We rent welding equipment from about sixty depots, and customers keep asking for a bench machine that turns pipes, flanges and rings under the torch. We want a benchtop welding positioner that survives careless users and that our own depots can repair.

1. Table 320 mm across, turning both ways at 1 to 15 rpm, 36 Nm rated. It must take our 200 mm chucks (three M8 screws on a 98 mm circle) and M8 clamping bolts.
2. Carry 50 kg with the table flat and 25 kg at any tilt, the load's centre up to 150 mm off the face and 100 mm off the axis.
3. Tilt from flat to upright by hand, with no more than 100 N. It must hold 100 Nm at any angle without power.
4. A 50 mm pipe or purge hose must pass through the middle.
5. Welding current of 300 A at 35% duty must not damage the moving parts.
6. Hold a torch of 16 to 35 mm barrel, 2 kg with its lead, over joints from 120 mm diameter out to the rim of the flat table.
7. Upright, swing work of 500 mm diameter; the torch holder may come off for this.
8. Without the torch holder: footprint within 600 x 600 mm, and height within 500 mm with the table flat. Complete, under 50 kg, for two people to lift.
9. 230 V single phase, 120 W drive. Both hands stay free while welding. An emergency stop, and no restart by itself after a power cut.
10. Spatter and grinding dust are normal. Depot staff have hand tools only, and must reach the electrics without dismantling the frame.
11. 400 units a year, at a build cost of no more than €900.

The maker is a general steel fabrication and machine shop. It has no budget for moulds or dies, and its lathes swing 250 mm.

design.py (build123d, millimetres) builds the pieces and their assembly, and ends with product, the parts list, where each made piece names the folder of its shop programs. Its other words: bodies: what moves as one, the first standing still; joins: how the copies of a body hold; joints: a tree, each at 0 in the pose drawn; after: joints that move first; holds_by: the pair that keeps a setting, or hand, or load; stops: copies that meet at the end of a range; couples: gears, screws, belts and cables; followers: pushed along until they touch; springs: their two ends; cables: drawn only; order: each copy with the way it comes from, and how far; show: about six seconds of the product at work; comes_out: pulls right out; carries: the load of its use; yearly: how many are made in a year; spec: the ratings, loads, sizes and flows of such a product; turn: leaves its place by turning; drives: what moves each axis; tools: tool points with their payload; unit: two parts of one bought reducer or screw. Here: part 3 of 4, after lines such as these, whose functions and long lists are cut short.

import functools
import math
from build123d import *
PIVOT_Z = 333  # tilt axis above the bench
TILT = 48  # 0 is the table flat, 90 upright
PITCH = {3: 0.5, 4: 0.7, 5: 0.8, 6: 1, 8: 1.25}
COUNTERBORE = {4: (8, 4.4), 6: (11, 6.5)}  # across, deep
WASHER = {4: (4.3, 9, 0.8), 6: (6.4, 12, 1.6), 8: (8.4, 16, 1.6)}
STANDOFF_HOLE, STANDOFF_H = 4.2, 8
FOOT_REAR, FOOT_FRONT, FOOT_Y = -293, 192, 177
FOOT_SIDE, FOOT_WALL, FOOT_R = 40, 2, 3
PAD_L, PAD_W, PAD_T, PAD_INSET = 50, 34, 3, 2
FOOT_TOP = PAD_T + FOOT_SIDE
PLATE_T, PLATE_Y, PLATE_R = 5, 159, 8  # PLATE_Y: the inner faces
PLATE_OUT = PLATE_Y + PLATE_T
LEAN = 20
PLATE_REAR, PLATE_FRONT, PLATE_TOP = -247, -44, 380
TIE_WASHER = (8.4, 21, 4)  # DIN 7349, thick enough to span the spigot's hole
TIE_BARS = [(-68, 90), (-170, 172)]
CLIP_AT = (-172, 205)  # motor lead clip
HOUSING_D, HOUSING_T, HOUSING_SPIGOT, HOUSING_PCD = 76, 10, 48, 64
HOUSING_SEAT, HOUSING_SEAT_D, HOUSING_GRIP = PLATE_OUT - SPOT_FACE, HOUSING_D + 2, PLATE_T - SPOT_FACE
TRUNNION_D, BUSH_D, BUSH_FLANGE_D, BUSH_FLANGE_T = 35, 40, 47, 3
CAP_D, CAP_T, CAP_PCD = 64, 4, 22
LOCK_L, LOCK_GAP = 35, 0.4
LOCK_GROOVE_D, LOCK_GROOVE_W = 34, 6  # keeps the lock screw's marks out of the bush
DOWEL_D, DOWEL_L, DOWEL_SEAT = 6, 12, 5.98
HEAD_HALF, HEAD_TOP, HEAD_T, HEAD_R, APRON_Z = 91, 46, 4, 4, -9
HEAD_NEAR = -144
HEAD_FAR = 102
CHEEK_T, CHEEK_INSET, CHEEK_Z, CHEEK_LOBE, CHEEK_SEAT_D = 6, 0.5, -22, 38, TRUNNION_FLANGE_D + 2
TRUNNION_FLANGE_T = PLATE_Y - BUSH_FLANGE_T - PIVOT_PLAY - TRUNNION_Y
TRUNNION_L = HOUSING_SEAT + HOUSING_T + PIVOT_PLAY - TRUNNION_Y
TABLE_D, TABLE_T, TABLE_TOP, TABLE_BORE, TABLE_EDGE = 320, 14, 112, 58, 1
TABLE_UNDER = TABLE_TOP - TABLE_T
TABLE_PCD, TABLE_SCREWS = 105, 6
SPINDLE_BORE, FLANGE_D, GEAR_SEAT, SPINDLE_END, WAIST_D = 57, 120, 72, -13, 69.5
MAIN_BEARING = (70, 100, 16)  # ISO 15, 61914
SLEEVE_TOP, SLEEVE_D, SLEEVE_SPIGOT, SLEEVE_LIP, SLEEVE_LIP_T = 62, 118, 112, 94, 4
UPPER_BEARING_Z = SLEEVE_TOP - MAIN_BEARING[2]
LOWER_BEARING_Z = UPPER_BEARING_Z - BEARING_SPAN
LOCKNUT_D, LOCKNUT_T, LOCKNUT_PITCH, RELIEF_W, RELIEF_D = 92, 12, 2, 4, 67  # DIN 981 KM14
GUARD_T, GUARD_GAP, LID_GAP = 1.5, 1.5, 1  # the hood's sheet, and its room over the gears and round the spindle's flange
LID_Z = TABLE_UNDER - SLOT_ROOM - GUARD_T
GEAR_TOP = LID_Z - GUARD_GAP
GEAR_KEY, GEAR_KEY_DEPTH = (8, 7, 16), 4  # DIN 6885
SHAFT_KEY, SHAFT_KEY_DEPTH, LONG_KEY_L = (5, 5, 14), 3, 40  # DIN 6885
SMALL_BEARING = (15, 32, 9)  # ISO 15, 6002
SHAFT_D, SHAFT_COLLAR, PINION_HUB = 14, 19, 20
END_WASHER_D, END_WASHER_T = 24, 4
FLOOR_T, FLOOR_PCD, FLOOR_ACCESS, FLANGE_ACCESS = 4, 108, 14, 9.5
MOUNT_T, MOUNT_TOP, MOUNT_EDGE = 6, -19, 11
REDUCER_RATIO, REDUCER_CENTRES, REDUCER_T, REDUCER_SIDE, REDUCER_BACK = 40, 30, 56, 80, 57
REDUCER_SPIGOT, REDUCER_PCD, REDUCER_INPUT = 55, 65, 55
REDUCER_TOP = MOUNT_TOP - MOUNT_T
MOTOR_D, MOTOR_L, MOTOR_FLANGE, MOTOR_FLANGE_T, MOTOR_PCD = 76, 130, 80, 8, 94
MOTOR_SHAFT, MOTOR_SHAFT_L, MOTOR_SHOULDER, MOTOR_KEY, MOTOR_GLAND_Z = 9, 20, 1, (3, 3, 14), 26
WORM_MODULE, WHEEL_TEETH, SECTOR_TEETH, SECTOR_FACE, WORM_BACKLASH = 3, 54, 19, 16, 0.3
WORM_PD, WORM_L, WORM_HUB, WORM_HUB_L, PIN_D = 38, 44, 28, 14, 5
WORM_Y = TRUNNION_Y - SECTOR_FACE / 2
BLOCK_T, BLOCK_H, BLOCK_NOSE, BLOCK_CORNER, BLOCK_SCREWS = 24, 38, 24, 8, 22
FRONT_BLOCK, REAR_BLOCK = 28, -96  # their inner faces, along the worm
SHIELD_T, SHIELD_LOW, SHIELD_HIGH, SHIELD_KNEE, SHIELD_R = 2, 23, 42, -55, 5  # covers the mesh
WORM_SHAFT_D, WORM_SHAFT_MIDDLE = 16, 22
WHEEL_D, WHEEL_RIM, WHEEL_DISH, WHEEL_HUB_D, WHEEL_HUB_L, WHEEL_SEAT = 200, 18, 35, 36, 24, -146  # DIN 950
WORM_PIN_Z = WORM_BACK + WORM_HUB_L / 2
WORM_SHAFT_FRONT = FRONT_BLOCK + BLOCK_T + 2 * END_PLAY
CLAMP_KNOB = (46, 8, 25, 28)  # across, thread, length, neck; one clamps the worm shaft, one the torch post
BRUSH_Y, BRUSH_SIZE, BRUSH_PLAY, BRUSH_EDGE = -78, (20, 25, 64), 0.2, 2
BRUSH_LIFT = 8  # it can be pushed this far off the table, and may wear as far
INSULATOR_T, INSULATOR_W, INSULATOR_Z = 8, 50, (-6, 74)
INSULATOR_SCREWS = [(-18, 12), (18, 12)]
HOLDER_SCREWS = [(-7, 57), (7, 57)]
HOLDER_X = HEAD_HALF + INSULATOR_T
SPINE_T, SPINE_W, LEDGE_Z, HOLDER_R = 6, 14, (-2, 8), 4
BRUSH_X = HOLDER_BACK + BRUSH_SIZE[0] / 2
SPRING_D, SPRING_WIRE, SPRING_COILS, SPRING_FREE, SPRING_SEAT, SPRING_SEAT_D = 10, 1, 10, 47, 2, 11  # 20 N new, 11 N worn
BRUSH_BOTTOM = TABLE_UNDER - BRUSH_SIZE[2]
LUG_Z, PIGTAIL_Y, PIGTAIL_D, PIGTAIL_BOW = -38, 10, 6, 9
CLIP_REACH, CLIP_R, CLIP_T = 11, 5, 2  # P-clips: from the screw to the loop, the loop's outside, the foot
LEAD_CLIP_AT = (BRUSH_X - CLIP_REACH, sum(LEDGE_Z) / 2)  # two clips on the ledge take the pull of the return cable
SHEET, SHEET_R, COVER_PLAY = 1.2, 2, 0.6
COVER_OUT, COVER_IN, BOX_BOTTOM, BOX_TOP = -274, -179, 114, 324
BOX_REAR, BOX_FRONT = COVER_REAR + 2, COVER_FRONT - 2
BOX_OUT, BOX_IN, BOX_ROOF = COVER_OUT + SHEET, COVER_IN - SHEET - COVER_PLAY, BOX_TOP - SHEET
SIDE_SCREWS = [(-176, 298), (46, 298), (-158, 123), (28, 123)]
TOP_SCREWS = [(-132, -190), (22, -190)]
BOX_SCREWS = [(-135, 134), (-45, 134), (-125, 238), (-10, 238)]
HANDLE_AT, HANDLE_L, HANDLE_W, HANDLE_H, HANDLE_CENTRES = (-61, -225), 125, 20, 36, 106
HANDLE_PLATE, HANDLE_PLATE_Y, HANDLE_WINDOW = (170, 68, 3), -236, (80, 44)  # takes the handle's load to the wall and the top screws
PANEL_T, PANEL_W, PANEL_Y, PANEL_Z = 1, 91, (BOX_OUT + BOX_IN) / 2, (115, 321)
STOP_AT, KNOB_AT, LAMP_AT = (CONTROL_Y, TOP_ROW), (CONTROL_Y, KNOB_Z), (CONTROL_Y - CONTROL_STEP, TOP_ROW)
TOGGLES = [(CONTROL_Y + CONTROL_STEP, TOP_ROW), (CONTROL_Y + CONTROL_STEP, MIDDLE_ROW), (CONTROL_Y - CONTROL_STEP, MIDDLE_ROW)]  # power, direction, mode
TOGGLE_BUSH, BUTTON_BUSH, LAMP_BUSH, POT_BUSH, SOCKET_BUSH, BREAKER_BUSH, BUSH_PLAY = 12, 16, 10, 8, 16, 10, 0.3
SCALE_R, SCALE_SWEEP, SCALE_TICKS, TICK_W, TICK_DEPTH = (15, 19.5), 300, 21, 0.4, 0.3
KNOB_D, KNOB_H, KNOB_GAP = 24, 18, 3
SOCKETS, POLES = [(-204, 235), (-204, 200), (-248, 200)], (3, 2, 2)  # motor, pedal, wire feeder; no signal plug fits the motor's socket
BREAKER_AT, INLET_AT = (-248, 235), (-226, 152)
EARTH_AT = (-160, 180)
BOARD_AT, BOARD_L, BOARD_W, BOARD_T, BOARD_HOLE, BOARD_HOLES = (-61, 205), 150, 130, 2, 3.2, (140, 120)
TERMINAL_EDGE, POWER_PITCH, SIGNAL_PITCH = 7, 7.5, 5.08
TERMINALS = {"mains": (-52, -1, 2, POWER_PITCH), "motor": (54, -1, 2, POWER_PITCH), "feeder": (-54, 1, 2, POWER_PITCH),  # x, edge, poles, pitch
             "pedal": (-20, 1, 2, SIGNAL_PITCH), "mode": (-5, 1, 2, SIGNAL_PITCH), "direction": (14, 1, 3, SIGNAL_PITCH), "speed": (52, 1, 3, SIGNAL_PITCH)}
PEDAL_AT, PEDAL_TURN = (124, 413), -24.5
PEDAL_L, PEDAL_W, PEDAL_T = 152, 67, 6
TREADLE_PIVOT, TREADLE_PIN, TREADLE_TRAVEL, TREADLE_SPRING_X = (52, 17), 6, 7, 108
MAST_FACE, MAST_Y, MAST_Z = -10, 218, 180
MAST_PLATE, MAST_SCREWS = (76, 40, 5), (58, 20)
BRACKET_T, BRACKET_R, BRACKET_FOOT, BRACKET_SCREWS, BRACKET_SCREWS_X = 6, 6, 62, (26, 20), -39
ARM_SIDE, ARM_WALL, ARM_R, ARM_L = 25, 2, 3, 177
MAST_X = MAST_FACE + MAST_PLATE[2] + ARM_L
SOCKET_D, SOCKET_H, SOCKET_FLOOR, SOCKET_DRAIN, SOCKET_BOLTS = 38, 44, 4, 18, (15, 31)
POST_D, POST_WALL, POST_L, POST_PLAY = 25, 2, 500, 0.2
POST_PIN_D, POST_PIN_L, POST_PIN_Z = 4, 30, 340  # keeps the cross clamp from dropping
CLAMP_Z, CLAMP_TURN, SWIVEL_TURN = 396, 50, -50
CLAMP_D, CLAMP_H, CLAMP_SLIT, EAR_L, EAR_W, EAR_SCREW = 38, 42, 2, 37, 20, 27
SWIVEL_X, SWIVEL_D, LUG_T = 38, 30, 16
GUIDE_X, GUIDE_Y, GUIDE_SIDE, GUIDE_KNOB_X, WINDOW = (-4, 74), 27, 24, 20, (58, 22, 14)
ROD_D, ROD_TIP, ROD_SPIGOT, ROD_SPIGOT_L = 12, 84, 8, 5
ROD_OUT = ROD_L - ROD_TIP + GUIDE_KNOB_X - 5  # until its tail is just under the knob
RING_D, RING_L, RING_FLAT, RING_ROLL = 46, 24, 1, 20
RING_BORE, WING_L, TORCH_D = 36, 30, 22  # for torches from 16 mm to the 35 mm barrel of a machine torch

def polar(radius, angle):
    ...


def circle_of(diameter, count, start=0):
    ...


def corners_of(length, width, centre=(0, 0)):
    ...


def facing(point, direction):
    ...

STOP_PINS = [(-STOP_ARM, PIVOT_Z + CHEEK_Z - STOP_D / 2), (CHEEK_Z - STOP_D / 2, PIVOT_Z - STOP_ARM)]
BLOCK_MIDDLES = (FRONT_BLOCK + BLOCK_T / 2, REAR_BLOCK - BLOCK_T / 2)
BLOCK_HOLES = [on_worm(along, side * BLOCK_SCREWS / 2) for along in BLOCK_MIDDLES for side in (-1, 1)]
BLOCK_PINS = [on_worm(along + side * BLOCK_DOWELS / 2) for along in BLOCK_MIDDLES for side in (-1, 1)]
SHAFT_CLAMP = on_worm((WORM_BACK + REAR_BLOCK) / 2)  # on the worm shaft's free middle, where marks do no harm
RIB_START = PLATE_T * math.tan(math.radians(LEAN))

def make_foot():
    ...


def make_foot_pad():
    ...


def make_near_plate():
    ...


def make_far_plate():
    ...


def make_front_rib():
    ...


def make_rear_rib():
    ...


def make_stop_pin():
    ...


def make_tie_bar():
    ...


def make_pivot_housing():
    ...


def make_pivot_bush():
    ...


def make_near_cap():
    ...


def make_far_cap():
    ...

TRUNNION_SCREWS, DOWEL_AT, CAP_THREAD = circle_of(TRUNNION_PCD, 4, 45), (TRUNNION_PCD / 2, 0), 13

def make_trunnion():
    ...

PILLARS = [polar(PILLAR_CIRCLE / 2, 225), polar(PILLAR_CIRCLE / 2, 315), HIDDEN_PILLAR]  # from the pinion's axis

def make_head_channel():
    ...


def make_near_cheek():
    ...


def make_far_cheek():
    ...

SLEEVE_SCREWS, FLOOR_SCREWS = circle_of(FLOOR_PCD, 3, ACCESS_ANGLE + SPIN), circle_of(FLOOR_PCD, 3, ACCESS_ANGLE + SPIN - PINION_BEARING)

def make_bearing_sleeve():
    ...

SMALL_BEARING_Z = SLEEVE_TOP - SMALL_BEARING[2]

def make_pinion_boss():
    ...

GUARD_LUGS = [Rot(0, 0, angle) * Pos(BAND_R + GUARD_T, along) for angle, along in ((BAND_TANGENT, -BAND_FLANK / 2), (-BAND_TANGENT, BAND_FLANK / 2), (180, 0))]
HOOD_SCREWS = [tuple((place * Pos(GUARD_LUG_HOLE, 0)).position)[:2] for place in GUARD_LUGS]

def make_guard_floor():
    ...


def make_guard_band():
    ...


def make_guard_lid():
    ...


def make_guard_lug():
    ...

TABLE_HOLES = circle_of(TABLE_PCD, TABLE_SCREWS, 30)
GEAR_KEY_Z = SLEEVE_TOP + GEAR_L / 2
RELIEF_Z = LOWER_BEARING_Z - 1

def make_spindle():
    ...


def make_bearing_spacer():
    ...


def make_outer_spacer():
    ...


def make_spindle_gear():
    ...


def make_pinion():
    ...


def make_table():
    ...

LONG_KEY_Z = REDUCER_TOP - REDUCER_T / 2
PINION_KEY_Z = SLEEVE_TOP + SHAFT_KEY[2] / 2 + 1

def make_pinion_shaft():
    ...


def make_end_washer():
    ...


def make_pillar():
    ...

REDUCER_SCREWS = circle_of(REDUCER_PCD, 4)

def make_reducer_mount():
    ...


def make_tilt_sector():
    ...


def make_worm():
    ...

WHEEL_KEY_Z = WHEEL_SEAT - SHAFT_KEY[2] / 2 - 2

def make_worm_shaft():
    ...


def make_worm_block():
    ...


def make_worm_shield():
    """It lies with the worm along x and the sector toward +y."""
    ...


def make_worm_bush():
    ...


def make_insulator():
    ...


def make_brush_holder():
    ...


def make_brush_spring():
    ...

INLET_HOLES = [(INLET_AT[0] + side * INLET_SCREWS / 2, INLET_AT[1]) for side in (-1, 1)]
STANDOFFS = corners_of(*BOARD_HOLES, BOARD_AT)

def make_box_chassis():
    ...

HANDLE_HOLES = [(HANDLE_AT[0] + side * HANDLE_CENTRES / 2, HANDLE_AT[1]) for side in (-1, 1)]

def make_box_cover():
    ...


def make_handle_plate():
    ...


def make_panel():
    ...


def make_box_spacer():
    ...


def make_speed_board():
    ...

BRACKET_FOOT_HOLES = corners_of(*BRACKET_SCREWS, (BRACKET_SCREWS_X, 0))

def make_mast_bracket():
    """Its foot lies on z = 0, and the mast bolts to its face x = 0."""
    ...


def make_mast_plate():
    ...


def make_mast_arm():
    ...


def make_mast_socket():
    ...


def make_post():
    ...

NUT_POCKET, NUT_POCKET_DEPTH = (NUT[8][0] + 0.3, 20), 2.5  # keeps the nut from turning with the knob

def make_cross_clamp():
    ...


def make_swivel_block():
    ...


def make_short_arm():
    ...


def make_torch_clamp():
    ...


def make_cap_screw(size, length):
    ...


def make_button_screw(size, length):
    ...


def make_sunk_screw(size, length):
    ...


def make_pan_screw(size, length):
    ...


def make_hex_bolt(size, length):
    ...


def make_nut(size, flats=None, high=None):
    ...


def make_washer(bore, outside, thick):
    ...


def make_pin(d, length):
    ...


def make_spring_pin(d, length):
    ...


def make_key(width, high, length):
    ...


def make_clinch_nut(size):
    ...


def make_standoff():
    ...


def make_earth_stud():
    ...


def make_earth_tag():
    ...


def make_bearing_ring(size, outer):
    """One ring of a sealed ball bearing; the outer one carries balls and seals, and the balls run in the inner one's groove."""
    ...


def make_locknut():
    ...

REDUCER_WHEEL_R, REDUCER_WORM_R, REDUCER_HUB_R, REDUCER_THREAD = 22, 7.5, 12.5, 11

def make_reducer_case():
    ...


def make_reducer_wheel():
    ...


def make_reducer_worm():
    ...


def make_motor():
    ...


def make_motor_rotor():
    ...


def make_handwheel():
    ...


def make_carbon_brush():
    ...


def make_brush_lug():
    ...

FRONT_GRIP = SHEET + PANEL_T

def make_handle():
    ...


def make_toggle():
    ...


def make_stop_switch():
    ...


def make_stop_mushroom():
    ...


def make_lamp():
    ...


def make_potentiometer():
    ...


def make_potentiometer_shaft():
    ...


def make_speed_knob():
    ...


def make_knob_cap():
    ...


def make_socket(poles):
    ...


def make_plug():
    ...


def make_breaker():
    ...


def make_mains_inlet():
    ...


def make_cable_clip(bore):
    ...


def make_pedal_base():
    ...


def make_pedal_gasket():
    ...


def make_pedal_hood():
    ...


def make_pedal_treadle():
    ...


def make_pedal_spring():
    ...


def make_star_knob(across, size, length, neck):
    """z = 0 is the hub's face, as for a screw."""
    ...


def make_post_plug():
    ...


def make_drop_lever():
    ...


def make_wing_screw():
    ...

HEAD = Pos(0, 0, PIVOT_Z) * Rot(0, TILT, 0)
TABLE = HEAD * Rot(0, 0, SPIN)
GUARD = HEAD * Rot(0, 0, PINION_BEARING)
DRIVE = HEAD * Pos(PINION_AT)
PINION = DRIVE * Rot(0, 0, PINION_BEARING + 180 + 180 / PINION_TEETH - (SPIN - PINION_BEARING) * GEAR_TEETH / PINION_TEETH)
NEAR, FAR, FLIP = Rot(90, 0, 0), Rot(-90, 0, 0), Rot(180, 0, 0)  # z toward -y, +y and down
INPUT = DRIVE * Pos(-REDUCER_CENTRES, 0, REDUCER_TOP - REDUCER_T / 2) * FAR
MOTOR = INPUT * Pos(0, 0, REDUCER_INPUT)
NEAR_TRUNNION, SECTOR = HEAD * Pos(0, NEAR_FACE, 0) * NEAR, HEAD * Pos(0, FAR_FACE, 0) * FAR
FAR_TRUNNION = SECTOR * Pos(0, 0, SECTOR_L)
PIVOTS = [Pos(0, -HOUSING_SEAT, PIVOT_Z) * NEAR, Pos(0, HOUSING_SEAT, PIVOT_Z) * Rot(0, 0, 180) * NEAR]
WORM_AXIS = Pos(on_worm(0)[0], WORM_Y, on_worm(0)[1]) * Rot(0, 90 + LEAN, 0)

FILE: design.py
WORM = WORM_AXIS * Rot(0, 0, 180 - (90 + LEAN - TILT) * WHEEL_TEETH)
SHIELD = WORM_AXIS * Location(Plane((0, -BLOCK_NOSE, 0), x_dir=(0, 0, 1), z_dir=(0, -1, 0)))
WORM_CLAMP = Pos(SHAFT_CLAMP[0], WORM_Y + WORM_SHAFT_MIDDLE / 2 + LOCK_GAP + CLAMP_KNOB[2], SHAFT_CLAMP[1]) * FAR
APRON = HEAD * Pos(HEAD_HALF, BRUSH_Y, 0) * Plane.YZ.location
HOLDER = HEAD * Pos(HOLDER_X, BRUSH_Y, 0)
BRUSH = HOLDER * Pos(BRUSH_X, 0, 0)
LEAD_CLIPS = [HOLDER * Pos(LEAD_CLIP_AT[0], side * SPINE_W / 2, LEAD_CLIP_AT[1]) * turn for side, turn in ((-1, NEAR), (1, FAR))]
FRONT = Pos(BOX_FRONT + PANEL_T, 0, 0) * Plane.YZ.location
BOARD = Pos(BOARD_AT[0], BOX_IN - STANDOFF_H, BOARD_AT[1]) * NEAR
EARTHS = [Pos(EARTH_AT[0], BOX_IN, EARTH_AT[1]) * NEAR, Pos(*HANDLE_AT, BOX_TOP) * FLIP]  # chassis, cover
CLIP = Pos(CLIP_AT[0], -PLATE_Y, CLIP_AT[1]) * FAR * Rot(0, 0, 90)
PEDAL = Pos(PEDAL_AT) * Rot(0, 0, PEDAL_TURN)
BRACKET = Pos(MAST_FACE, PLATE_OUT, MAST_Z) * FAR
MAST_JOINT = Pos(MAST_FACE, MAST_Y, MAST_Z) * Plane.YZ.location
MAST = Pos(MAST_X, MAST_Y, MAST_Z - SOCKET_H / 2)
CLAMP = MAST * Pos(0, 0, CLAMP_Z) * Rot(0, 0, CLAMP_TURN)
SWIVEL = CLAMP * Pos(SWIVEL_X, 0, LUG_T) * Rot(0, 0, SWIVEL_TURN)
ROD = SWIVEL * Pos(ROD_TIP, GUIDE_Y, GUIDE_SIDE / 2) * Rot(90 - RING_ROLL, 0, 0)
RING = ROD * Pos(RING_D / 2 - RING_FLAT, 0, 0)


def rear(at):
    return Location(Plane((BOX_REAR, *at), x_dir=(0, -1, 0), z_dir=(-1, 0, 0)))


def rib_place(x, side, rise):
    """A rib on the outside of a plate, whose middle plane meets the foot at x."""
    cos, sin = polar(1, LEAN)
    return Location(Plane((x, side * PLATE_OUT, FOOT_TOP), x_dir=(sin, 0, cos), z_dir=(-side * cos, 0, side * sin))) * Pos(rise, 0, 0)


if __name__ == "__main__":
    RIB_OFFSET = PLATE_T / 2 / math.cos(math.radians(LEAN))
    SIDES = (-1, 1)
    foot, foot_pad, front_rib, rear_rib, stop_pin, tie_bar = make_foot(), make_foot_pad(), make_front_rib(), make_rear_rib(), make_stop_pin(), make_tie_bar()
    housing, pivot_bush, trunnion, dowel = make_pivot_housing(), make_pivot_bush(), make_trunnion(), make_pin(DOWEL_D, DOWEL_L)
    pillar, end_washer, worm_block, worm_bush, box_spacer = make_pillar(), make_end_washer(), make_worm_block(), make_worm_bush(), make_box_spacer()
    main_inner, main_outer = make_bearing_ring(MAIN_BEARING, False), make_bearing_ring(MAIN_BEARING, True)
    shaft_key, toggle, signal_socket, clinch_nut, standoff = make_key(*SHAFT_KEY), make_toggle(), make_socket(POLES[1]), functools.cache(make_clinch_nut), make_standoff()
    earth_stud, earth_tag, guard_lug, lead_clip = make_earth_stud(), make_earth_tag(), make_guard_lug(), make_cable_clip(PIGTAIL_D)
    cap, sunk, pan = functools.cache(make_cap_screw), functools.cache(make_sunk_screw), functools.cache(make_pan_screw)
    nut, washer, tie_screw, post_bolt = functools.cache(make_nut), functools.cache(make_washer), make_button_screw(8, 20), make_hex_bolt(6, 10)
    shaft_ends = [PINION * Pos(0, 0, GEAR_TOP - END_WASHER_T), WORM * Pos(0, 0, WORM_SHAFT_FRONT), WORM * Pos(0, 0, WHEEL_SEAT - WHEEL_HUB_L) * FLIP]
    tie_ends = [facing((x, side * PLATE_OUT, z), (0, side, 0)) for side in SIDES for x, z in TIE_BARS]
    clamp_knob = make_star_knob(*CLAMP_KNOB)
    cover_screws = [*[facing((x, COVER_OUT, z), (0, -1, 0)) for x, z in SIDE_SCREWS], *[Pos(x, y, BOX_TOP) for x, y in TOP_SCREWS]]
    assembly = Compound(children=[
        *[Pos((FOOT_REAR + FOOT_FRONT) / 2, side * FOOT_Y, PAD_T + FOOT_SIDE / 2) * NEAR * foot for side in SIDES],  # Foot
        *[Pos(x, side * FOOT_Y, 0) * foot_pad for side in SIDES for x in (FOOT_REAR + PAD_INSET + PAD_L / 2, FOOT_FRONT - PAD_INSET - PAD_L / 2)],  # Foot pad
        Pos(0, -PLATE_Y, 0) * NEAR * make_near_plate(),  # Near plate-1
        Pos(0, PLATE_OUT, 0) * NEAR * make_far_plate(),  # Far plate-1
        *[rib_place(PLATE_FRONT - RIB_OFFSET, side, RIB_START / 2) * front_rib for side in SIDES],  # Front rib
        *[rib_place(PLATE_REAR + RIB_OFFSET, side, RIB_START / 2) * rear_rib for side in SIDES],  # Rear rib
        *[Pos(x, -PLATE_Y, z) * FAR * stop_pin for x, z in STOP_PINS],  # Stop pin
        *[Pos(x, 0, z) * FAR * tie_bar for x, z in TIE_BARS],  # Tie bar
        *[place * washer(*TIE_WASHER) for place in tie_ends],  # Tie washer
        *[place * Pos(0, 0, TIE_WASHER[2]) * tie_screw for place in tie_ends],  # Tie screw
        *[place * housing for place in PIVOTS],  # Pivot housing
        *[place * Pos(0, 0, -HOUSING_GRIP) * pivot_bush for place in PIVOTS],  # Pivot bush
        *[place * Pos(x, y, HOUSING_T - COUNTERBORE[4][1]) * cap(4, 10) for place in PIVOTS for x, y in circle_of(HOUSING_PCD, 4, 45)],  # Housing screw
        Pos(0, -HOUSING_SEAT - HOUSING_T / 2, PIVOT_Z + TRUNNION_D / 2 + LOCK_GAP + LOCK_L) * cap(5, LOCK_L),  # Lock screw-1
        HEAD * make_head_channel(),  # Head channel-1
        HEAD * Pos(0, HEAD_NEAR + CHEEK_INSET + CHEEK_T, 0) * NEAR * make_near_cheek(),  # Near cheek-1
        HEAD * Pos(0, HEAD_FAR - CHEEK_INSET, 0) * NEAR * make_far_cheek(),  # Far cheek-1
        HEAD * make_bearing_sleeve(),  # Bearing sleeve-1
        DRIVE * make_pinion_boss(),  # Pinion boss-1
        GUARD * Pos(0, 0, SLEEVE_TOP) * make_guard_floor(),  # Guard floor-1
        GUARD * Pos(0, 0, SLEEVE_TOP + FLOOR_T) * make_guard_band(),  # Guard band-1
        *[GUARD * Pos(x, y, SLEEVE_TOP + FLOOR_T) * sunk(4, 10) for x, y in FLOOR_SCREWS],  # Guard screw
        GUARD * Pos(0, 0, LID_Z) * make_guard_lid(),  # Guard lid-1
        *[GUARD * Pos(0, 0, SLEEVE_TOP + FLOOR_T) * place * guard_lug for place in GUARD_LUGS],  # Guard lug
        *[GUARD * Pos(x, y, SLEEVE_TOP + FLOOR_T + GUARD_T) * pan(4, 6) for x, y in HOOD_SCREWS],  # Hood screw
        *[place * trunnion for place in (NEAR_TRUNNION, FAR_TRUNNION)],  # Trunnion
        *[place * Pos(*DOWEL_AT, -DOWEL_L / 2) * dowel for place in (NEAR_TRUNNION, SECTOR, FAR_TRUNNION)],  # Dowel
        *[NEAR_TRUNNION * Pos(x, y, TRUNNION_FLANGE_T - COUNTERBORE[6][1]) * cap(6, 12) for x, y in TRUNNION_SCREWS],  # Trunnion screw
        *[FAR_TRUNNION * Pos(x, y, TRUNNION_FLANGE_T - COUNTERBORE[6][1]) * cap(6, 55) for x, y in TRUNNION_SCREWS],  # Sector screw
        SECTOR * make_tilt_sector(),  # Tilt sector-1
        NEAR_TRUNNION * Pos(0, 0, TRUNNION_L) * make_near_cap(),  # Near cap-1
        NEAR_TRUNNION * Pos(0, 0, TRUNNION_L + CAP_T) * cap(8, 12),  # Near cap screw-1
        FAR_TRUNNION * Pos(0, 0, TRUNNION_L) * make_far_cap(),  # Far cap-1
        *[FAR_TRUNNION * Pos(x, y, TRUNNION_L + CAP_T) * cap(6, 12) for x, y in circle_of(CAP_PCD, 3)],  # Far cap screw
        *[HEAD * Pos(0, 0, z) * main_outer for z in (LOWER_BEARING_Z, UPPER_BEARING_Z)],  # Spindle bearing outer ring
        *[TABLE * Pos(0, 0, z) * main_inner for z in (LOWER_BEARING_Z, UPPER_BEARING_Z)],  # Spindle bearing inner ring
        TABLE * Pos(0, 0, LOWER_BEARING_Z + MAIN_BEARING[2]) * make_bearing_spacer(),  # Bearing spacer-1
        HEAD * Pos(0, 0, LOWER_BEARING_Z + MAIN_BEARING[2]) * make_outer_spacer(),  # Outer spacer-1
        TABLE * make_spindle(),  # Spindle-1
        TABLE * Pos(GEAR_SEAT / 2 - GEAR_KEY_DEPTH, 0, GEAR_KEY_Z) * make_key(*GEAR_KEY),  # Gear key-1
        TABLE * Pos(0, 0, SLEEVE_TOP) * make_spindle_gear(),  # Spindle gear-1
        TABLE * Pos(0, 0, LOWER_BEARING_Z) * make_locknut(),  # Locknut-1
        TABLE * Pos(0, 0, TABLE_UNDER) * make_table(),  # Table-1
        *[TABLE * Pos(x, y, TABLE_TOP - COUNTERBORE[6][1]) * cap(6, 16) for x, y in TABLE_HOLES],  # Table screw
        DRIVE * Pos(0, 0, SMALL_BEARING_Z) * make_bearing_ring(SMALL_BEARING, True),  # Pinion bearing outer ring-1
        PINION * Pos(0, 0, SMALL_BEARING_Z) * make_bearing_ring(SMALL_BEARING, False),  # Pinion bearing inner ring-1
        PINION * make_pinion_shaft(),  # Pinion shaft-1
        PINION * Pos(0, 0, SLEEVE_TOP) * make_pinion(),  # Pinion-1
        *[place * Pos(SHAFT_D / 2 - SHAFT_KEY_DEPTH, 0, z) * shaft_key for place, z in ((PINION, PINION_KEY_Z), (WORM, WHEEL_KEY_Z))],  # Shaft key
        PINION * Pos(SHAFT_D / 2 - SHAFT_KEY_DEPTH, 0, LONG_KEY_Z) * make_key(*SHAFT_KEY[:2], LONG_KEY_L),  # Reducer key-1
        *[place * end_washer for place in shaft_ends],  # End washer
        *[place * Pos(0, 0, END_WASHER_T) * sunk(5, 12) for place in shaft_ends],  # End screw
        *[DRIVE * Pos(x, y, MOUNT_TOP) * pillar for x, y in PILLARS],  # Pillar
        *[DRIVE * Pos(x, y, HEAD_TOP) * washer(*WASHER[6]) for x, y in PILLARS],  # Pillar washer
        *[DRIVE * Pos(x, y, HEAD_TOP + WASHER[6][2]) * cap(6, 16) for x, y in PILLARS],  # Pillar screw
        DRIVE * Pos(0, 0, REDUCER_TOP) * make_reducer_mount(),  # Reducer mount-1
        *[DRIVE * Pos(x, y, REDUCER_TOP) * FLIP * sunk(6, 16) for x, y in PILLARS],  # Mount screw

        DRIVE * Pos(0, 0, REDUCER_TOP) * make_reducer_case(),  # Reducer case-1
        *[DRIVE * Pos(x, y, MOUNT_TOP) * cap(6, 16) for x, y in REDUCER_SCREWS],  # Reducer screw
        PINION * Pos(0, 0, LONG_KEY_Z) * make_reducer_wheel(),  # Reducer wheel-1
        INPUT * make_reducer_worm(),  # Reducer worm-1
        MOTOR * make_motor(),  # Motor-1
        MOTOR * make_motor_rotor(),  # Motor rotor-1
        MOTOR * Pos(MOTOR_SHAFT / 2 - 1.8, 0, -MOTOR_SHAFT_L / 2) * make_key(*MOTOR_KEY),  # Motor key-1
        *[MOTOR * Pos(x, y, MOTOR_FLANGE_T) * cap(5, 16) for x, y in circle_of(MOTOR_PCD, 4, 45)],  # Motor screw
        *[WORM_AXIS * Pos(0, 0, z) * worm_block for z in BLOCK_MIDDLES],  # Worm block
        *[WORM_AXIS * place * worm_bush for place in (Pos(0, 0, FRONT_BLOCK), Pos(0, 0, REAR_BLOCK) * FLIP)],  # Worm bush
        *[Pos(x, PLATE_OUT, z) * FAR * washer(*WASHER[8]) for x, z in BLOCK_HOLES],  # Block washer
        *[Pos(x, PLATE_OUT + WASHER[8][2], z) * FAR * cap(8, 16) for x, z in BLOCK_HOLES],  # Block screw
        *[Pos(x, PLATE_OUT, z) * NEAR * dowel for x, z in BLOCK_PINS],  # Block dowel
        SHIELD * make_worm_shield(),  # Worm shield-1
        *[SHIELD * Pos(along, 0, SHIELD_T) * pan(4, 8) for along in BLOCK_MIDDLES],  # Shield screw
        WORM * make_worm_shaft(),  # Worm shaft-1
        WORM * make_worm(),  # Worm-1
        WORM * facing((0, 0, WORM_PIN_Z), (1, 0, 0)) * make_spring_pin(PIN_D, WORM_HUB),  # Worm pin-1
        WORM * Pos(0, 0, WHEEL_SEAT) * make_handwheel(),  # Handwheel-1
        APRON * make_insulator(),  # Insulator-1
        *[APRON * Pos(x, y, INSULATOR_T) * cap(4, 12) for x, y in INSULATOR_SCREWS],  # Insulator screw
        HOLDER * make_brush_holder(),  # Brush holder-1
        *[APRON * Pos(x, y, 0) * FLIP * sunk(5, 16) for x, y in HOLDER_SCREWS],  # Holder screw
        BRUSH * Pos(0, 0, LEDGE_Z[1] - SPRING_SEAT) * make_brush_spring(),  # Brush spring-1
        BRUSH * Pos(0, 0, BRUSH_BOTTOM) * make_carbon_brush(),  # Carbon brush-1
        BRUSH * Pos(0, 0, LUG_Z) * make_brush_lug(),  # Brush lug-1
        *[place * lead_clip for place in LEAD_CLIPS],  # Lead clip
        *[place * Pos(0, 0, CLIP_T) * pan(4, 8) for place in LEAD_CLIPS],  # Lead clip screw
        Location() * make_box_chassis(),  # Box chassis-1
        Location() * make_box_cover(),  # Box cover-1
        *[place * Pos(0, 0, -2 * SHEET) * FLIP * clinch_nut(4) for place in cover_screws],  # Clinch nut
        *[place * pan(4, 6) for place in cover_screws],  # Cover screw
        *[Pos(x, -PLATE_OUT, z) * NEAR * box_spacer for x, z in BOX_SCREWS],  # Box spacer
        *[Pos(x, BOX_IN - SHEET, z) * NEAR * clinch_nut(5) for x, z in BOX_SCREWS],  # Box nut
        *[Pos(x, -PLATE_Y, z) * FAR * cap(5, 25) for x, z in BOX_SCREWS],  # Box screw
        Pos(*HANDLE_AT, BOX_TOP) * make_handle(),  # Handle-1
        Pos(0, 0, BOX_ROOF - HANDLE_PLATE[2]) * make_handle_plate(),  # Handle plate-1
        *[Pos(x, y, BOX_TOP + 8) * cap(6, 20) for x, y in HANDLE_HOLES],  # Handle screw
        *[Pos(x, y, BOX_ROOF - HANDLE_PLATE[2]) * FLIP * nut(6) for x, y in HANDLE_HOLES],  # Handle nut
        FRONT * Pos(0, 0, -PANEL_T) * make_panel(),  # Panel-1
        *[FRONT * Pos(at) * toggle for at in TOGGLES],  # Toggle switch
        *[FRONT * Pos(at) * nut(TOGGLE_BUSH, 15, 2.5) for at in TOGGLES],  # Toggle nut
        FRONT * Pos(STOP_AT) * make_stop_switch(),  # Stop switch-1
        FRONT * Pos(STOP_AT) * make_stop_mushroom(),  # Stop mushroom-1
        FRONT * Pos(*STOP_AT, -FRONT_GRIP) * FLIP * nut(BUTTON_BUSH, 19, 3),  # Stop nut-1
        FRONT * Pos(LAMP_AT) * make_lamp(),  # Lamp-1
        FRONT * Pos(*LAMP_AT, -FRONT_GRIP) * FLIP * nut(LAMP_BUSH, 13, 2.5),  # Small panel nut-1
        FRONT * Pos(KNOB_AT) * make_potentiometer(),  # Potentiometer-1
        FRONT * Pos(KNOB_AT) * nut(POT_BUSH, 11, 2),  # Potentiometer nut-1
        FRONT * Pos(KNOB_AT) * make_potentiometer_shaft(),  # Potentiometer shaft-1
        FRONT * Pos(KNOB_AT) * make_speed_knob(),  # Speed knob-1
        FRONT * Pos(*KNOB_AT, KNOB_GAP + KNOB_H - 1) * make_knob_cap(),  # Knob cap-1
        rear(SOCKETS[0]) * make_socket(POLES[0]),  # Motor socket-1
        *[rear(at) * signal_socket for at in SOCKETS[1:]],  # Signal socket
        *[rear(at) * nut(SOCKET_BUSH, 19, 3) for at in SOCKETS],  # Socket nut
        rear(SOCKETS[0]) * make_plug(),  # Motor plug-1
        rear(SOCKETS[1]) * make_plug(),  # Pedal plug-1
        rear(BREAKER_AT) * make_breaker(),  # Breaker-1
        rear(BREAKER_AT) * nut(BREAKER_BUSH, 13, 2.5),  # Small panel nut-2
        rear(INLET_AT) * make_mains_inlet(),  # Mains inlet-1
        *[rear(at) * Pos(0, 0, 3) * pan(3, 8) for at in INLET_HOLES],  # Inlet screw
        *[rear(at) * Pos(0, 0, -SHEET) * FLIP * nut(3) for at in INLET_HOLES],  # Inlet nut
        *[place * earth_stud for place in EARTHS],  # Earth stud
        *[place * Pos(0, 0, SHEET) * washer(*WASHER[4]) for place in EARTHS],  # Earth washer
        *[place * Pos(0, 0, SHEET + WASHER[4][2]) * earth_tag for place in EARTHS],  # Earth tag
        *[place * Pos(0, 0, SHEET + 2 * WASHER[4][2]) * nut(4) for place in EARTHS],  # Earth nut
        *[Pos(x, BOX_IN, z) * NEAR * standoff for x, z in STANDOFFS],  # Standoff
        BOARD * make_speed_board(),  # Speed board-1
        *[BOARD * Pos(x, y, BOARD_T) * pan(3, 6) for x, y in corners_of(*BOARD_HOLES)],  # Board screw
        CLIP * make_cable_clip(7.2),  # Cable clip-1
        CLIP * Pos(0, 0, CLIP_T) * pan(4, 6),  # Clip screw-1
        PEDAL * make_pedal_base(),  # Pedal base-1
        PEDAL * make_pedal_gasket(),  # Pedal gasket-1
        PEDAL * make_pedal_hood(),  # Pedal hood-1
        PEDAL * make_pedal_treadle(),  # Pedal treadle-1
        PEDAL * Pos(TREADLE_SPRING_X, 0, PEDAL_T + 2.5) * make_pedal_spring(),  # Pedal spring-1
        BRACKET * make_mast_bracket(),  # Mast bracket-1
        *[BRACKET * Pos(x, y, BRACKET_T) * cap(6, 12) for x, y in BRACKET_FOOT_HOLES],  # Bracket screw
        MAST_JOINT * make_mast_plate(),  # Mast plate-1
        *[MAST_JOINT * Pos(x, y, MAST_PLATE[2]) * cap(6, 12) for x, y in corners_of(*MAST_SCREWS)],  # Mast screw
        Pos(MAST_X - ARM_L, MAST_Y, MAST_Z) * make_mast_arm(),  # Mast arm-1
        MAST * Rot(0, 0, 90) * make_mast_socket(),  # Mast socket-1
        MAST * Pos(0, 0, SOCKET_FLOOR) * make_post(),  # Post-1
        MAST * Pos(0, 0, SOCKET_FLOOR + POST_L) * make_post_plug(),  # Post plug-1
        MAST * facing((0, 0, POST_PIN_Z), (1, 0, 0)) * make_spring_pin(POST_PIN_D, POST_PIN_L),  # Post pin-1
        *[MAST * Pos(0, -POST_D / 2 - 10, z) * NEAR * post_bolt for z in SOCKET_BOLTS],  # Post bolt
        CLAMP * make_cross_clamp(),  # Cross clamp-1
        *[place * clamp_knob for place in (CLAMP * Pos(-EAR_SCREW, EAR_W / 2, CLAMP_H / 2) * FAR, WORM_CLAMP)],  # Clamp knob
        CLAMP * Pos(-EAR_SCREW, NUT_POCKET_DEPTH - EAR_W / 2, CLAMP_H / 2) * NEAR * Rot(0, 0, 30) * nut(8),  # Clamp nut-1
        SWIVEL * make_swivel_block(),  # Swivel block-1
        SWIVEL * Pos(0, 0, -LUG_T) * FLIP * make_drop_lever(),  # Drop lever-1
        SWIVEL * Pos(GUIDE_KNOB_X, GUIDE_Y, GUIDE_SIDE / 2 + ROD_D / 2 + 10) * make_star_knob(34, 6, 10, 18),  # Arm knob-1
        ROD * Rot(0, 90, 0) * make_short_arm(),  # Short arm-1
        RING * make_torch_clamp(),  # Torch clamp-1
        RING * Pos(0, TORCH_D - RING_BORE / 2 + WING_L, 0) * FAR * make_wing_screw(),  # Wing screw-1
    ])


# ================================================================ the product
def named(*kinds):
    """Copy names: "Foot-1" as it is, ("Foot", 2) for Foot-1 and Foot-2, ("Foot", 3, 4) for a run."""
    return [name for kind in kinds for name in ([kind] if isinstance(kind, str) else [f"{kind[0]}-{k}" for k in range(kind[1] if len(kind) > 2 else 1, kind[-1] + 1)])]


def spot(place, *point):
    return [round(v, 3) for v in (place * Pos(*point)).position]


def way(place, *direction):
    return [round(v, 6) for v in (place * Pos(*direction)).position - place.position]


def made(name, material, finish, *threads):
    entry = {"folder": name.lower().replace(" ", "_"), "material": material, "finish": finish}
    return {name: {**entry, "threads": list(threads)} if threads else entry}


def bought(name, what, finish=None, material=None, grams=None, *threads):
    entry = {"bought": what, "finish": finish, "material": material, "grams": grams, "threads": list(threads)}
    return {name: {key: value for key, value in entry.items() if value}}


def thread(male, d, pitch, start, end, at=(0, 0)):
    return {"male": male, "d": d, "pitch": pitch, "from": [*at, start], "to": [*at, end]}


def put(copies, direction=None, travel=40, **more):
    step = {"put": [copies] if isinstance(copies, str) else copies, **more}
    return {**step, "from": list(direction), "travel": travel} if direction else step


def group(name, *steps):
    return {"group": name, "steps": list(steps)}


def cable(d, finish, start, leaves, points, end, arrives):
    """A cable through (body, point) pairs or points of the frame; between its ends it points from neighbour to neighbour."""
    stops = [p if isinstance(p[0], str) else ("frame", p) for p in (start, *points, end)]
    ways = [leaves, *[(Vector(b[1]) - Vector(a[1])).normalized() for a, b in zip(stops, stops[2:])], arrives]
    return {"d": d, "finish": finish, "through": [[body, [round(v, 2) for v in point], [round(v, 3) for v in direction]] for (body, point), direction in zip(stops, ways)]}


def terminal(name, pole):
    x, edge, poles, pitch = TERMINALS[name]
    return x + (pole - (poles - 1) / 2) * pitch, edge * (BOARD_W / 2 - TERMINAL_EDGE)


X, Y, Z, BACK, OUT, DOWN = (1, 0, 0), (0, 1, 0), (0, 0, 1), (-1, 0, 0), (0, -1, 0), (0, 0, -1)
RISE, SINK_WAY, AHEAD, ASTERN = way(HEAD, *Z), way(HEAD, *DOWN), way(HEAD, *X), way(HEAD, *BACK)
WORM_AHEAD, WORM_ASTERN = way(WORM_AXIS, *Z), way(WORM_AXIS, *DOWN)
BLUE, BLACK, ZINC, BARE, GREY = "#222735 paint", "blackened steel", "zinc steel", "steel", "#a9abad paint"
S235, S355, C45, FREE_CUTTING, DC01 = "mild steel S235", "structural steel S355", "steel C45", "free-cutting steel 11SMnPb30", "steel DC01"
CASE_STEEL = "case-hardening steel 16MnCr5"
REDUCER = "worm gear reducer size 030, 40:1, 14 mm hollow shaft, 18 Nm"
DC_MOTOR = "brushed permanent-magnet DC motor 200 V 120 W 1800 rpm, with thermal cut-out"
FOOT_SWITCH = "hooded foot switch 250 V 10 A"
CARBON = "copper-graphite earth brush 20 x 25 x 64, 300 A, with two leads and lug"
STOP_BUTTON = "emergency stop switch 16 mm, latching, normally closed, 250 V 5 A"
POT = "potentiometer 4.7 kOhm 2 W"
KNOB = "fluted knob 24 mm with aluminium cap, for a 6 mm D shaft"
SCREWS = {"Tie screw": "ISO7380 M8x20", "Housing screw": "ISO4762 M4x10", "Lock screw": f"ISO4762 M5x{LOCK_L}", "Guard screw": "ISO10642 M4x10",
          "Dowel": f"ISO2338 {DOWEL_D}x{DOWEL_L}", "Trunnion screw": "ISO4762 M6x12", "Sector screw": "ISO4762 M6x55", "Near cap screw": "ISO4762 M8x12", "Far cap screw": "ISO4762 M6x12",
          "Table screw": "ISO4762 M6x16", "End screw": "ISO10642 M5x12", "Pillar washer": "ISO7089 M6", "Pillar screw": "ISO4762 M6x16", "Mount screw": "ISO10642 M6x16",
          "Reducer screw": "ISO4762 M6x16", "Motor screw": "ISO4762 M5x16", "Shield screw": "ISO7045 M4x8", "Block washer": "ISO7089 M8", "Block screw": "ISO4762 M8x16", "Insulator screw": "ISO4762 M4x12", "Holder screw": "ISO10642 M5x16",
          "Clinch nut": "CLINCH M4", "Cover screw": "ISO7045 M4x6", "Box screw": "ISO4762 M5x25", "Box nut": "CLINCH M5", "Handle screw": "ISO4762 M6x20", "Handle nut": "ISO4032 M6",
          "Inlet screw": "ISO7045 M3x8", "Inlet nut": "ISO4032 M3", "Earth nut": "ISO4032 M4",
          "Standoff": f"STANDOFF M3x{STANDOFF_H}", "Board screw": "ISO7045 M3x6", "Clip screw": "ISO7045 M4x6", "Mast screw": "ISO4762 M6x12", "Post bolt": "ISO4017 M6x10", "Clamp nut": "ISO4032 M8",
          "Hood screw": "ISO7045 M4x6", "Block dowel": f"ISO2338 {DOWEL_D}x{DOWEL_L}", "Lead clip screw": "ISO7045 M4x8", "Bracket screw": "ISO4762 M6x12"}


def side_frame(k, plate, outward):
    inward = [-v for v in outward]
    return [put(f"Foot-{k}"), put(named(("Foot pad", 2 * k - 1, 2 * k)), DOWN), put(plate, Z), put([f"Front rib-{k}", f"Rear rib-{k}"], outward),
            *([put(named(("Stop pin", 2)), inward)] if k == 1 else []),
            group(f"pivot {k}", put(f"Pivot housing-{k}"), put(f"Pivot bush-{k}", inward)), put(f"@pivot {k}", outward), put(named(("Housing screw", 4 * k - 3, 4 * k)), outward)]


def side_welds(k, plate):
    return [[a, b, "weld"] for a, b in ((plate, f"Foot-{k}"), (f"Front rib-{k}", plate), (f"Rear rib-{k}", plate), (f"Foot pad-{2 * k - 1}", f"Foot-{k}"), (f"Foot pad-{2 * k}", f"Foot-{k}"))]


def toggle_tag(k, column, row):
    return spot(FRONT, TOGGLES[k][0] + 5 * column, TOGGLES[k][1] + 10 * row, -FRONT_GRIP - 27)


def socket_pin(k, pin):
    return spot(rear(SOCKETS[k]), *circle_of(7, POLES[k], 90)[pin], -SHEET - 9)


def wire(finish, start, leaves, end, arrives, *points):
    return cable(1.8, f"{finish} plastic", start, leaves, points, end, arrives)


def board_wire(finish, start, leaves, name, pole, *points):
    """It comes over the board's edge and turns back into the mouth of a terminal block."""
    (x, y), edge = terminal(name, pole), TERMINALS[name][1]
    *loop, mouth = [spot(BOARD, x, y + edge * out, BOARD_T + high) for out, high in ((10, 28), (21, 14), (2, 4))]
    return wire(finish, start, leaves, mouth, (0, 0, -edge), *points, *loop)


WING_IN = (RING_D + RING_BORE) / 2 - TORCH_D  # how far the wing screw stands in the ring
INTO_FRONT, INTO_REAR = [(-55, 0, 0), (0, -110, 0)], [(40, 0, 0), (0, -110, 0)]
EARTH_TAG, COVER_TAG = [spot(place, 14, 0, SHEET + 1.2) for place in EARTHS]
INLET_TAGS = [spot(rear(INLET_AT), x, y, -26) for x, y in ((-7, 3), (7, 3), (0, 7))]  # neutral, live, earth
BREAKER_TAGS = [spot(rear(BREAKER_AT), 0, y, -SHEET - 38) for y in (-8, 8)]
STOP_TAGS = [spot(FRONT, STOP_AT[0] + y, STOP_AT[1], -39) for y in (-4, 4)]
LAMP_TAGS = [spot(FRONT, LAMP_AT[0] + y, LAMP_AT[1], -28) for y in (-2.5, 2.5)]
POT_TAGS = [spot(FRONT, KNOB_AT[0] + y, KNOB_AT[1] - 19, -FRONT_GRIP - 5) for y in (-6, 0, 6)]  # slow end, wiper, fast end

product = {
    "name": "Benchtop welding positioner, 320 mm table",
    "yearly": 400,
    "pieces": {
        **made("Foot", S235, BLUE), **made("Foot pad", S235, BLUE), **made("Near plate", S235, BLUE), **made("Far plate", S235, BLUE),
        **made("Front rib", S235, BLUE), **made("Rear rib", S235, BLUE), **made("Stop pin", S235, BLUE), **made("Tie bar", FREE_CUTTING, BLACK),
        **made("Pivot housing", FREE_CUTTING, BLACK), **made("Pivot bush", "phosphor bronze", "bronze"), **made("Near cap", FREE_CUTTING, BLACK), **made("Far cap", FREE_CUTTING, ZINC),
        **made("Trunnion", C45, BLACK), **made("Head channel", S235, BLUE), **made("Near cheek", S235, BLUE), **made("Far cheek", S235, BLUE),
        **made("Bearing sleeve", S355, BLUE), **made("Pinion boss", S355, BLUE), **made("Guard floor", S235, BLUE), **made("Guard band", DC01, BLUE),
        **made("Guard lid", DC01, BLUE), **made("Guard lug", DC01, BLUE),
        **made("Spindle", C45, BLACK, thread(True, MAIN_BEARING[0], LOCKNUT_PITCH, SPINDLE_END, RELIEF_Z)), **made("Bearing spacer", S355, BARE), **made("Outer spacer", S355, BARE),
        **made("Spindle gear", C45, BARE), **made("Pinion", CASE_STEEL, BARE), **made("Pinion shaft", C45, BARE), **made("End washer", FREE_CUTTING, ZINC),
        **made("Table", S235, "#454245 steel"), **made("Pillar", FREE_CUTTING, ZINC), **made("Reducer mount", S235, ZINC),
        **made("Tilt sector", "phosphor bronze", "#2c2c2e paint"), **made("Worm", C45, BLACK), **made("Worm shaft", C45, BLACK), **made("Worm block", S235, BLACK), **made("Worm bush", "phosphor bronze", "bronze"),
        **made("Worm shield", DC01, "black paint"),
        **made("Insulator", "phenolic laminate", "#3b3a30 plastic"), **made("Brush holder", "brass C360", "nickel"), **made("Brush spring", "stainless steel 304", "stainless steel"),
        **made("Box chassis", DC01, BLUE), **made("Box cover", DC01, BLUE), **made("Panel", "phenolic laminate", "#e9e9ee plastic"), **made("Box spacer", FREE_CUTTING, ZINC),
        **made("Handle plate", S235, ZINC), **made("Speed board", "FR4", "green"),
        **made("Mast bracket", S235, "black paint"), **made("Mast plate", S235, "black paint"), **made("Mast arm", S235, "black paint"), **made("Mast socket", S235, "black paint"), **made("Post", S235, "chrome"),
        **made("Cross clamp", "aluminium 6061-T6", "aluminium"), **made("Swivel block", "aluminium 6061-T6", "aluminium"), **made("Short arm", S235, ZINC), **made("Torch clamp", S235, ZINC),
        **{name: {"bought": size, "finish": BARE if size.startswith("ISO2338") else ZINC} for name, size in SCREWS.items()},
        **bought("Spindle bearing outer ring", "ball bearing 61914-2RS 70x100x16", BARE, "steel", 230), **bought("Spindle bearing inner ring", "ball bearing 61914-2RS 70x100x16", BARE, "steel", 110),
        **bought("Pinion bearing outer ring", "BEARING 6002"), **bought("Pinion bearing inner ring", "BEARING 6002"),
        **bought("Locknut", "self-locking shaft nut KM14 M70x2", BARE, "steel", 230, thread(False, MAIN_BEARING[0], LOCKNUT_PITCH, 0, -LOCKNUT_T)),
        **bought("Gear key", "parallel key DIN 6885 8x7x16", BARE, "steel", 6), **bought("Shaft key", "parallel key DIN 6885 5x5x14", BARE, "steel", 3),
        **bought("Reducer key", "parallel key DIN 6885 5x5x40", BARE, "steel", 8), **bought("Motor key", "parallel key DIN 6885 3x3x14", BARE, "steel", 1),
        **bought("Worm pin", "spring pin ISO 8752 5x28", BLACK, "spring steel", 3), **bought("Post pin", "spring pin ISO 8752 4x30", ZINC, "spring steel", 2),
        **bought("Reducer case", REDUCER, "#8e9296 paint", "aluminium", 800, *[thread(False, 6, 1, 0, -REDUCER_THREAD, at) for at in REDUCER_SCREWS],
                 *[{"male": False, "d": 5, "pitch": 0.8, "from": [x - REDUCER_CENTRES, REDUCER_INPUT, z - REDUCER_T / 2], "to": [x - REDUCER_CENTRES, REDUCER_INPUT - MOTOR_FLANGE_T, z - REDUCER_T / 2]}
                   for x, z in circle_of(MOTOR_PCD, 4, 45)]),
        **bought("Reducer wheel", REDUCER, "bronze", "bronze", 280), **bought("Reducer worm", REDUCER, BARE, "steel", 120),
        **bought("Motor", DC_MOTOR, "#303032 paint", "steel", 1800), **bought("Motor rotor", DC_MOTOR, "copper", "steel", 800),
        **bought("Handwheel", "spoked handwheel DIN 950 200 mm with grip, keyed 14 mm bore", "chrome", "aluminium", 620),
        **bought("Carbon brush", CARBON, "#7b5a4c plastic", "copper graphite", 140), **bought("Brush lug", CARBON, "tin", "copper", 20),
        **bought("Handle", "bridge handle, 106 mm centres", "black plastic", "PA6-GF30", 40),
        **bought("Toggle switch", "toggle switch DPDT, centre off, 250 V 10 A", "nickel", None, 28, thread(True, TOGGLE_BUSH, 0.75, -FRONT_GRIP, 8)),
        **bought("Toggle nut", "panel nut M12x0.75", "nickel", "brass", 2, thread(False, TOGGLE_BUSH, 0.75, 0, 2.5)),
        **bought("Stop switch", STOP_BUTTON, "black plastic", "PA6", 12, thread(True, BUTTON_BUSH, 1, 0, -13)), **bought("Stop mushroom", STOP_BUTTON, "#d8343c plastic", "PA6", 6),
        **bought("Stop nut", "panel nut M16x1", "black plastic", "PA6", 1, thread(False, BUTTON_BUSH, 1, 0, 3)),
        **bought("Lamp", "neon indicator lamp 230 V 0.3 W", "#c02830 plastic", "PC", 4, thread(True, LAMP_BUSH, 0.75, 0, -10)),
        **bought("Small panel nut", "panel nut M10x0.75", "nickel", "brass", 1, thread(False, LAMP_BUSH, 0.75, 0, 2.5)),
        **bought("Potentiometer", POT, "nickel", None, 18, thread(True, POT_BUSH, 0.75, -FRONT_GRIP, 5)), **bought("Potentiometer shaft", POT, "nickel", "brass", 5),
        **bought("Potentiometer nut", "panel nut M8x0.75", "nickel", "brass", 1, thread(False, POT_BUSH, 0.75, 0, 2)),
        **bought("Speed knob", KNOB, "#25282c plastic", "ABS", 8), **bought("Knob cap", KNOB, "aluminium", "aluminium", 1),
        **bought("Motor socket", "keyed panel socket GX16, 3 female contacts, 250 V 7 A", "nickel", "zinc", 10, thread(True, SOCKET_BUSH, 1, -SHEET, 11)),
        **bought("Signal socket", "keyed panel socket GX16, 2 poles, 250 V 7 A", "nickel", "zinc", 10, thread(True, SOCKET_BUSH, 1, -SHEET, 11)),
        **bought("Socket nut", "panel nut M16x1, brass", "nickel", "brass", 2, thread(False, SOCKET_BUSH, 1, 0, 3)),
        **bought("Motor plug", "keyed cable plug GX16, 3 pins, 250 V 7 A, with cable clamp", "nickel", "zinc", 18, thread(False, SOCKET_BUSH, 1, 5, 11)),
        **bought("Pedal plug", "keyed cable plug GX16, 2 poles, 250 V 7 A, with cable clamp", "nickel", "zinc", 18, thread(False, SOCKET_BUSH, 1, 5, 11)),
        **bought("Breaker", "thermal circuit breaker 250 V 2 A, push to reset", "black plastic", "PA6", 16, thread(True, BREAKER_BUSH, 0.75, -SHEET, 8)),
        **bought("Mains inlet", "mains inlet IEC 60320 C14 250 V with fuse T3.15 A", "black plastic", "PA6", 18),
        **bought("Earth stud", "STUD M4x12", BLUE), **bought("Earth washer", "toothed lock washer DIN 6797 A4.3", ZINC, "spring steel", 0.3), **bought("Earth tag", "ring terminal M4", "tin", "copper", 0.7), **bought("Cable clip", "P-clip 7 mm", "black plastic", "PA6", 1),
        **bought("Tie washer", "heavy washer DIN 7349 M8", ZINC, "steel", 9),
        **bought("Lead clip", "steel P-clip 6 mm with rubber liner", ZINC, "steel", 3),
        **bought("Pedal base", FOOT_SWITCH, "#8b8c8e paint", "aluminium", 260), **bought("Pedal gasket", FOOT_SWITCH, "black rubber", "rubber", 2),
        **bought("Pedal hood", FOOT_SWITCH, GREY, "aluminium", 150), **bought("Pedal treadle", FOOT_SWITCH, "#b4b5b7 paint", "aluminium", 90), **bought("Pedal spring", FOOT_SWITCH, BLACK, "spring steel", 4),
        **bought("Post plug", "tube plug for 25 x 2 round tube", "#b9babc plastic", "HDPE", 2),
        **bought("Clamp knob", "star knob 46 mm with long hub, M8x25", "#8c8f92 plastic", "PA6", 40, thread(True, 8, 1.25, 0, -25)),
        **bought("Arm knob", "star knob 34 mm, M6x10", "#8c8f92 plastic", "PA6", 20, thread(True, 6, 1, 0, -10)),
        **bought("Drop lever", "clamping screw M8x30 with drop lever", ZINC, "steel", 48, thread(True, 8, 1.25, 0, -30)),
        **bought("Wing screw", f"wing screw DIN 316 M6x{WING_L}", ZINC, "steel", 12, thread(True, 6, 1, 0, -WING_L)),
    },
    "bodies": {
        "frame": [],
        "head": named("Head channel-1", "Near cheek-1", "Far cheek-1", "Bearing sleeve-1", "Pinion boss-1", "Guard floor-1", "Guard band-1", ("Guard screw", 3), ("Trunnion", 2), ("Dowel", 3),
                      "Guard lid-1", ("Guard lug", 3), ("Hood screw", 3), ("Lead clip", 2), ("Lead clip screw", 2), "Brush lug-1",  # the lug hangs from the clips on two limp leads
                      ("Trunnion screw", 4), ("Sector screw", 4), "Tilt sector-1", "Near cap-1", "Near cap screw-1", "Far cap-1", ("Far cap screw", 3), ("Spindle bearing outer ring", 2), "Outer spacer-1",
                      "Pinion bearing outer ring-1", ("Pillar", 3), ("Pillar washer", 3), ("Pillar screw", 3), "Reducer mount-1", ("Mount screw", 3), "Reducer case-1", ("Reducer screw", 4),
                      "Motor-1", ("Motor screw", 4), "Insulator-1", ("Insulator screw", 2), "Brush holder-1", ("Holder screw", 2), "Brush spring-1"),
        "table": named("Spindle-1", ("Spindle bearing inner ring", 2), "Bearing spacer-1", "Gear key-1", "Spindle gear-1", "Locknut-1", "Table-1", ("Table screw", TABLE_SCREWS)),
        "pinion": named("Pinion shaft-1", "Pinion-1", "Pinion bearing inner ring-1", "Shaft key-1", "Reducer key-1", "End washer-1", "End screw-1", "Reducer wheel-1"),
        "rotor": named("Motor rotor-1", "Motor key-1", "Reducer worm-1"),
        "handwheel": named("Worm shaft-1", "Worm-1", "Worm pin-1", "Handwheel-1", "Shaft key-2", ("End washer", 2, 3), ("End screw", 2, 3)),
        "lock screw": ["Lock screw-1"],
        "worm clamp": ["Clamp knob-2"],
        "brush": ["Carbon brush-1"],
        "speed knob": ["Potentiometer shaft-1", "Speed knob-1", "Knob cap-1"],
        "stop button": ["Stop mushroom-1"],
        "treadle": ["Pedal treadle-1"],
        "cross clamp": ["Cross clamp-1", "Clamp knob-1", "Clamp nut-1"],
        "swivel": ["Swivel block-1", "Drop lever-1", "Arm knob-1"],
        "torch arm": ["Short arm-1", "Torch clamp-1"],
        "wing screw": ["Wing screw-1"],
    },
    "joins": [  # welds are MIG fillets, and the guard's hood is stitched; screws on head, table and shafts are set in thread locker
        *side_welds(1, "Near plate-1"), *side_welds(2, "Far plate-1"),
        *[[pin, "Near plate-1", "weld"] for pin in named(("Stop pin", 2))],
        *[[part, "Head channel-1", "weld"] for part in ("Near cheek-1", "Far cheek-1", "Bearing sleeve-1", "Pinion boss-1")],
        *[[part, "Guard band-1", "weld"] for part in named("Guard lid-1", ("Guard lug", 3))],
        ["Mast arm-1", "Mast plate-1", "weld"], ["Mast arm-1", "Mast socket-1", "weld"], ["Short arm-1", "Torch clamp-1", "weld"],
        *[[f"{bush}-{k}", f"{seat}-{k}", "press"] for bush, seat in (("Pivot bush", "Pivot housing"), ("Worm bush", "Worm block")) for k in (1, 2)],
        *[[ring, "Spindle-1", "press"] for ring in named(("Spindle bearing inner ring", 2))], ["Pinion bearing inner ring-1", "Pinion shaft-1", "press"],
        ["Dowel-1", "Near cheek-1", "press"], ["Dowel-2", "Far cheek-1", "press"], ["Dowel-1", "Trunnion-1", "press"], ["Dowel-3", "Trunnion-2", "press"],
        *[[f"Block dowel-{k}", f"Worm block-{(k + 1) // 2}", "press"] for k in range(1, 5)], ["Post plug-1", "Post-1", "press"],
        ["Worm pin-1", "Worm-1", "press"], ["Post pin-1", "Post-1", "press"],
        *[[part, "Box chassis-1", "press"] for part in named(("Clinch nut", 6), ("Box nut", 4), ("Standoff", 4), "Earth stud-1")], ["Earth stud-2", "Box cover-1", "press"],
        ["Speed knob-1", "Potentiometer shaft-1", "press"],  # pushed onto the D shaft, where a spring clip of its own grips
    ],
    "joints": [
        {"name": "tilt", "type": "hinge", "on": "frame", "moves": "head", "at": [0, 0, PIVOT_Z], "axis": Y, "range": [-TILT, 90 - TILT], "holds_by": ["Worm-1", "Tilt sector-1"]},
        {"name": "rotation", "type": "hinge", "on": "head", "moves": "table", "at": spot(HEAD, 0, 0, TABLE_TOP), "axis": RISE},
        {"name": "pinion", "type": "hinge", "on": "head", "moves": "pinion", "at": spot(DRIVE, 0, 0, SLEEVE_TOP), "axis": RISE},
        {"name": "rotor", "type": "hinge", "on": "head", "moves": "rotor", "at": spot(MOTOR, 0, 0, 0), "axis": Y},
        {"name": "handwheel", "type": "hinge", "on": "frame", "moves": "handwheel", "at": spot(WORM_AXIS, 0, 0, 0), "axis": WORM_AHEAD},
        {"name": "tilt lock", "type": "screw", "on": "frame", "moves": "lock screw", "at": [0, -HOUSING_SEAT - HOUSING_T / 2, PIVOT_Z], "axis": DOWN, "pitch": PITCH[5],
         "range": [-360 * (HOUSING_D - TRUNNION_D) / 2 / PITCH[5], 360 * (LOCK_GAP + (TRUNNION_D - LOCK_GROOVE_D) / 2) / PITCH[5]], "comes_out": True},
        {"name": "worm clamp", "type": "screw", "on": "frame", "moves": "worm clamp", "at": spot(WORM_CLAMP, 0, 0, 0), "axis": OUT, "pitch": PITCH[8],
         "range": [-360 * (PLATE_OUT - WORM_Y - WORM_SHAFT_MIDDLE / 2) / PITCH[8], 360 * LOCK_GAP / PITCH[8]], "comes_out": True},
        {"name": "brush", "type": "slide", "on": "head", "moves": "brush", "at": spot(BRUSH, 0, 0, BRUSH_BOTTOM), "axis": RISE, "range": [-BRUSH_LIFT, 0]},
        {"name": "speed", "type": "hinge", "on": "frame", "moves": "speed knob", "at": spot(FRONT, *KNOB_AT, 0), "axis": BACK, "range": [-SCALE_SWEEP / 2, SCALE_SWEEP / 2],
         "holds_by": ["Potentiometer-1", "Potentiometer shaft-1"]},
        {"name": "stop", "type": "slide", "on": "frame", "moves": "stop button", "at": spot(FRONT, *STOP_AT, 0), "axis": BACK, "range": [0, 3], "holds_by": ["Stop switch-1", "Stop mushroom-1"]},
        {"name": "pedal", "type": "hinge", "on": "frame", "moves": "treadle", "at": spot(PEDAL, TREADLE_PIVOT[0], 0, TREADLE_PIVOT[1]), "axis": way(PEDAL, *Y), "range": [0, TREADLE_TRAVEL]},
        {"name": "torch height", "type": "turn-slide", "on": "frame", "moves": "cross clamp", "at": spot(CLAMP, 0, 0, 0), "axis": Z, "range": {"slide": [POST_PIN_Z + POST_PIN_D / 2 - CLAMP_Z, SOCKET_FLOOR + POST_L - CLAMP_H - CLAMP_Z], "turn": [-180, 180]},
         "comes_out": True, "holds_by": ["Cross clamp-1", "Post-1"]},
        {"name": "torch swivel", "type": "hinge", "on": "cross clamp", "moves": "swivel", "at": spot(SWIVEL, 0, 0, 0), "axis": Z, "range": [-150 - SWIVEL_TURN, 5 - SWIVEL_TURN],
         "after": {"torch reach.slide": 50}, "holds_by": ["Drop lever-1", "Cross clamp-1"]},
        {"name": "torch reach", "type": "turn-slide", "on": "swivel", "moves": "torch arm", "at": spot(ROD, 0, 0, 0), "axis": way(ROD, *X), "range": {"slide": [GUIDE_X[1] - ROD_TIP + RING_FLAT, ROD_OUT], "turn": [-180, 180]},
         "comes_out": True, "holds_by": ["Arm knob-1", "Short arm-1"]},
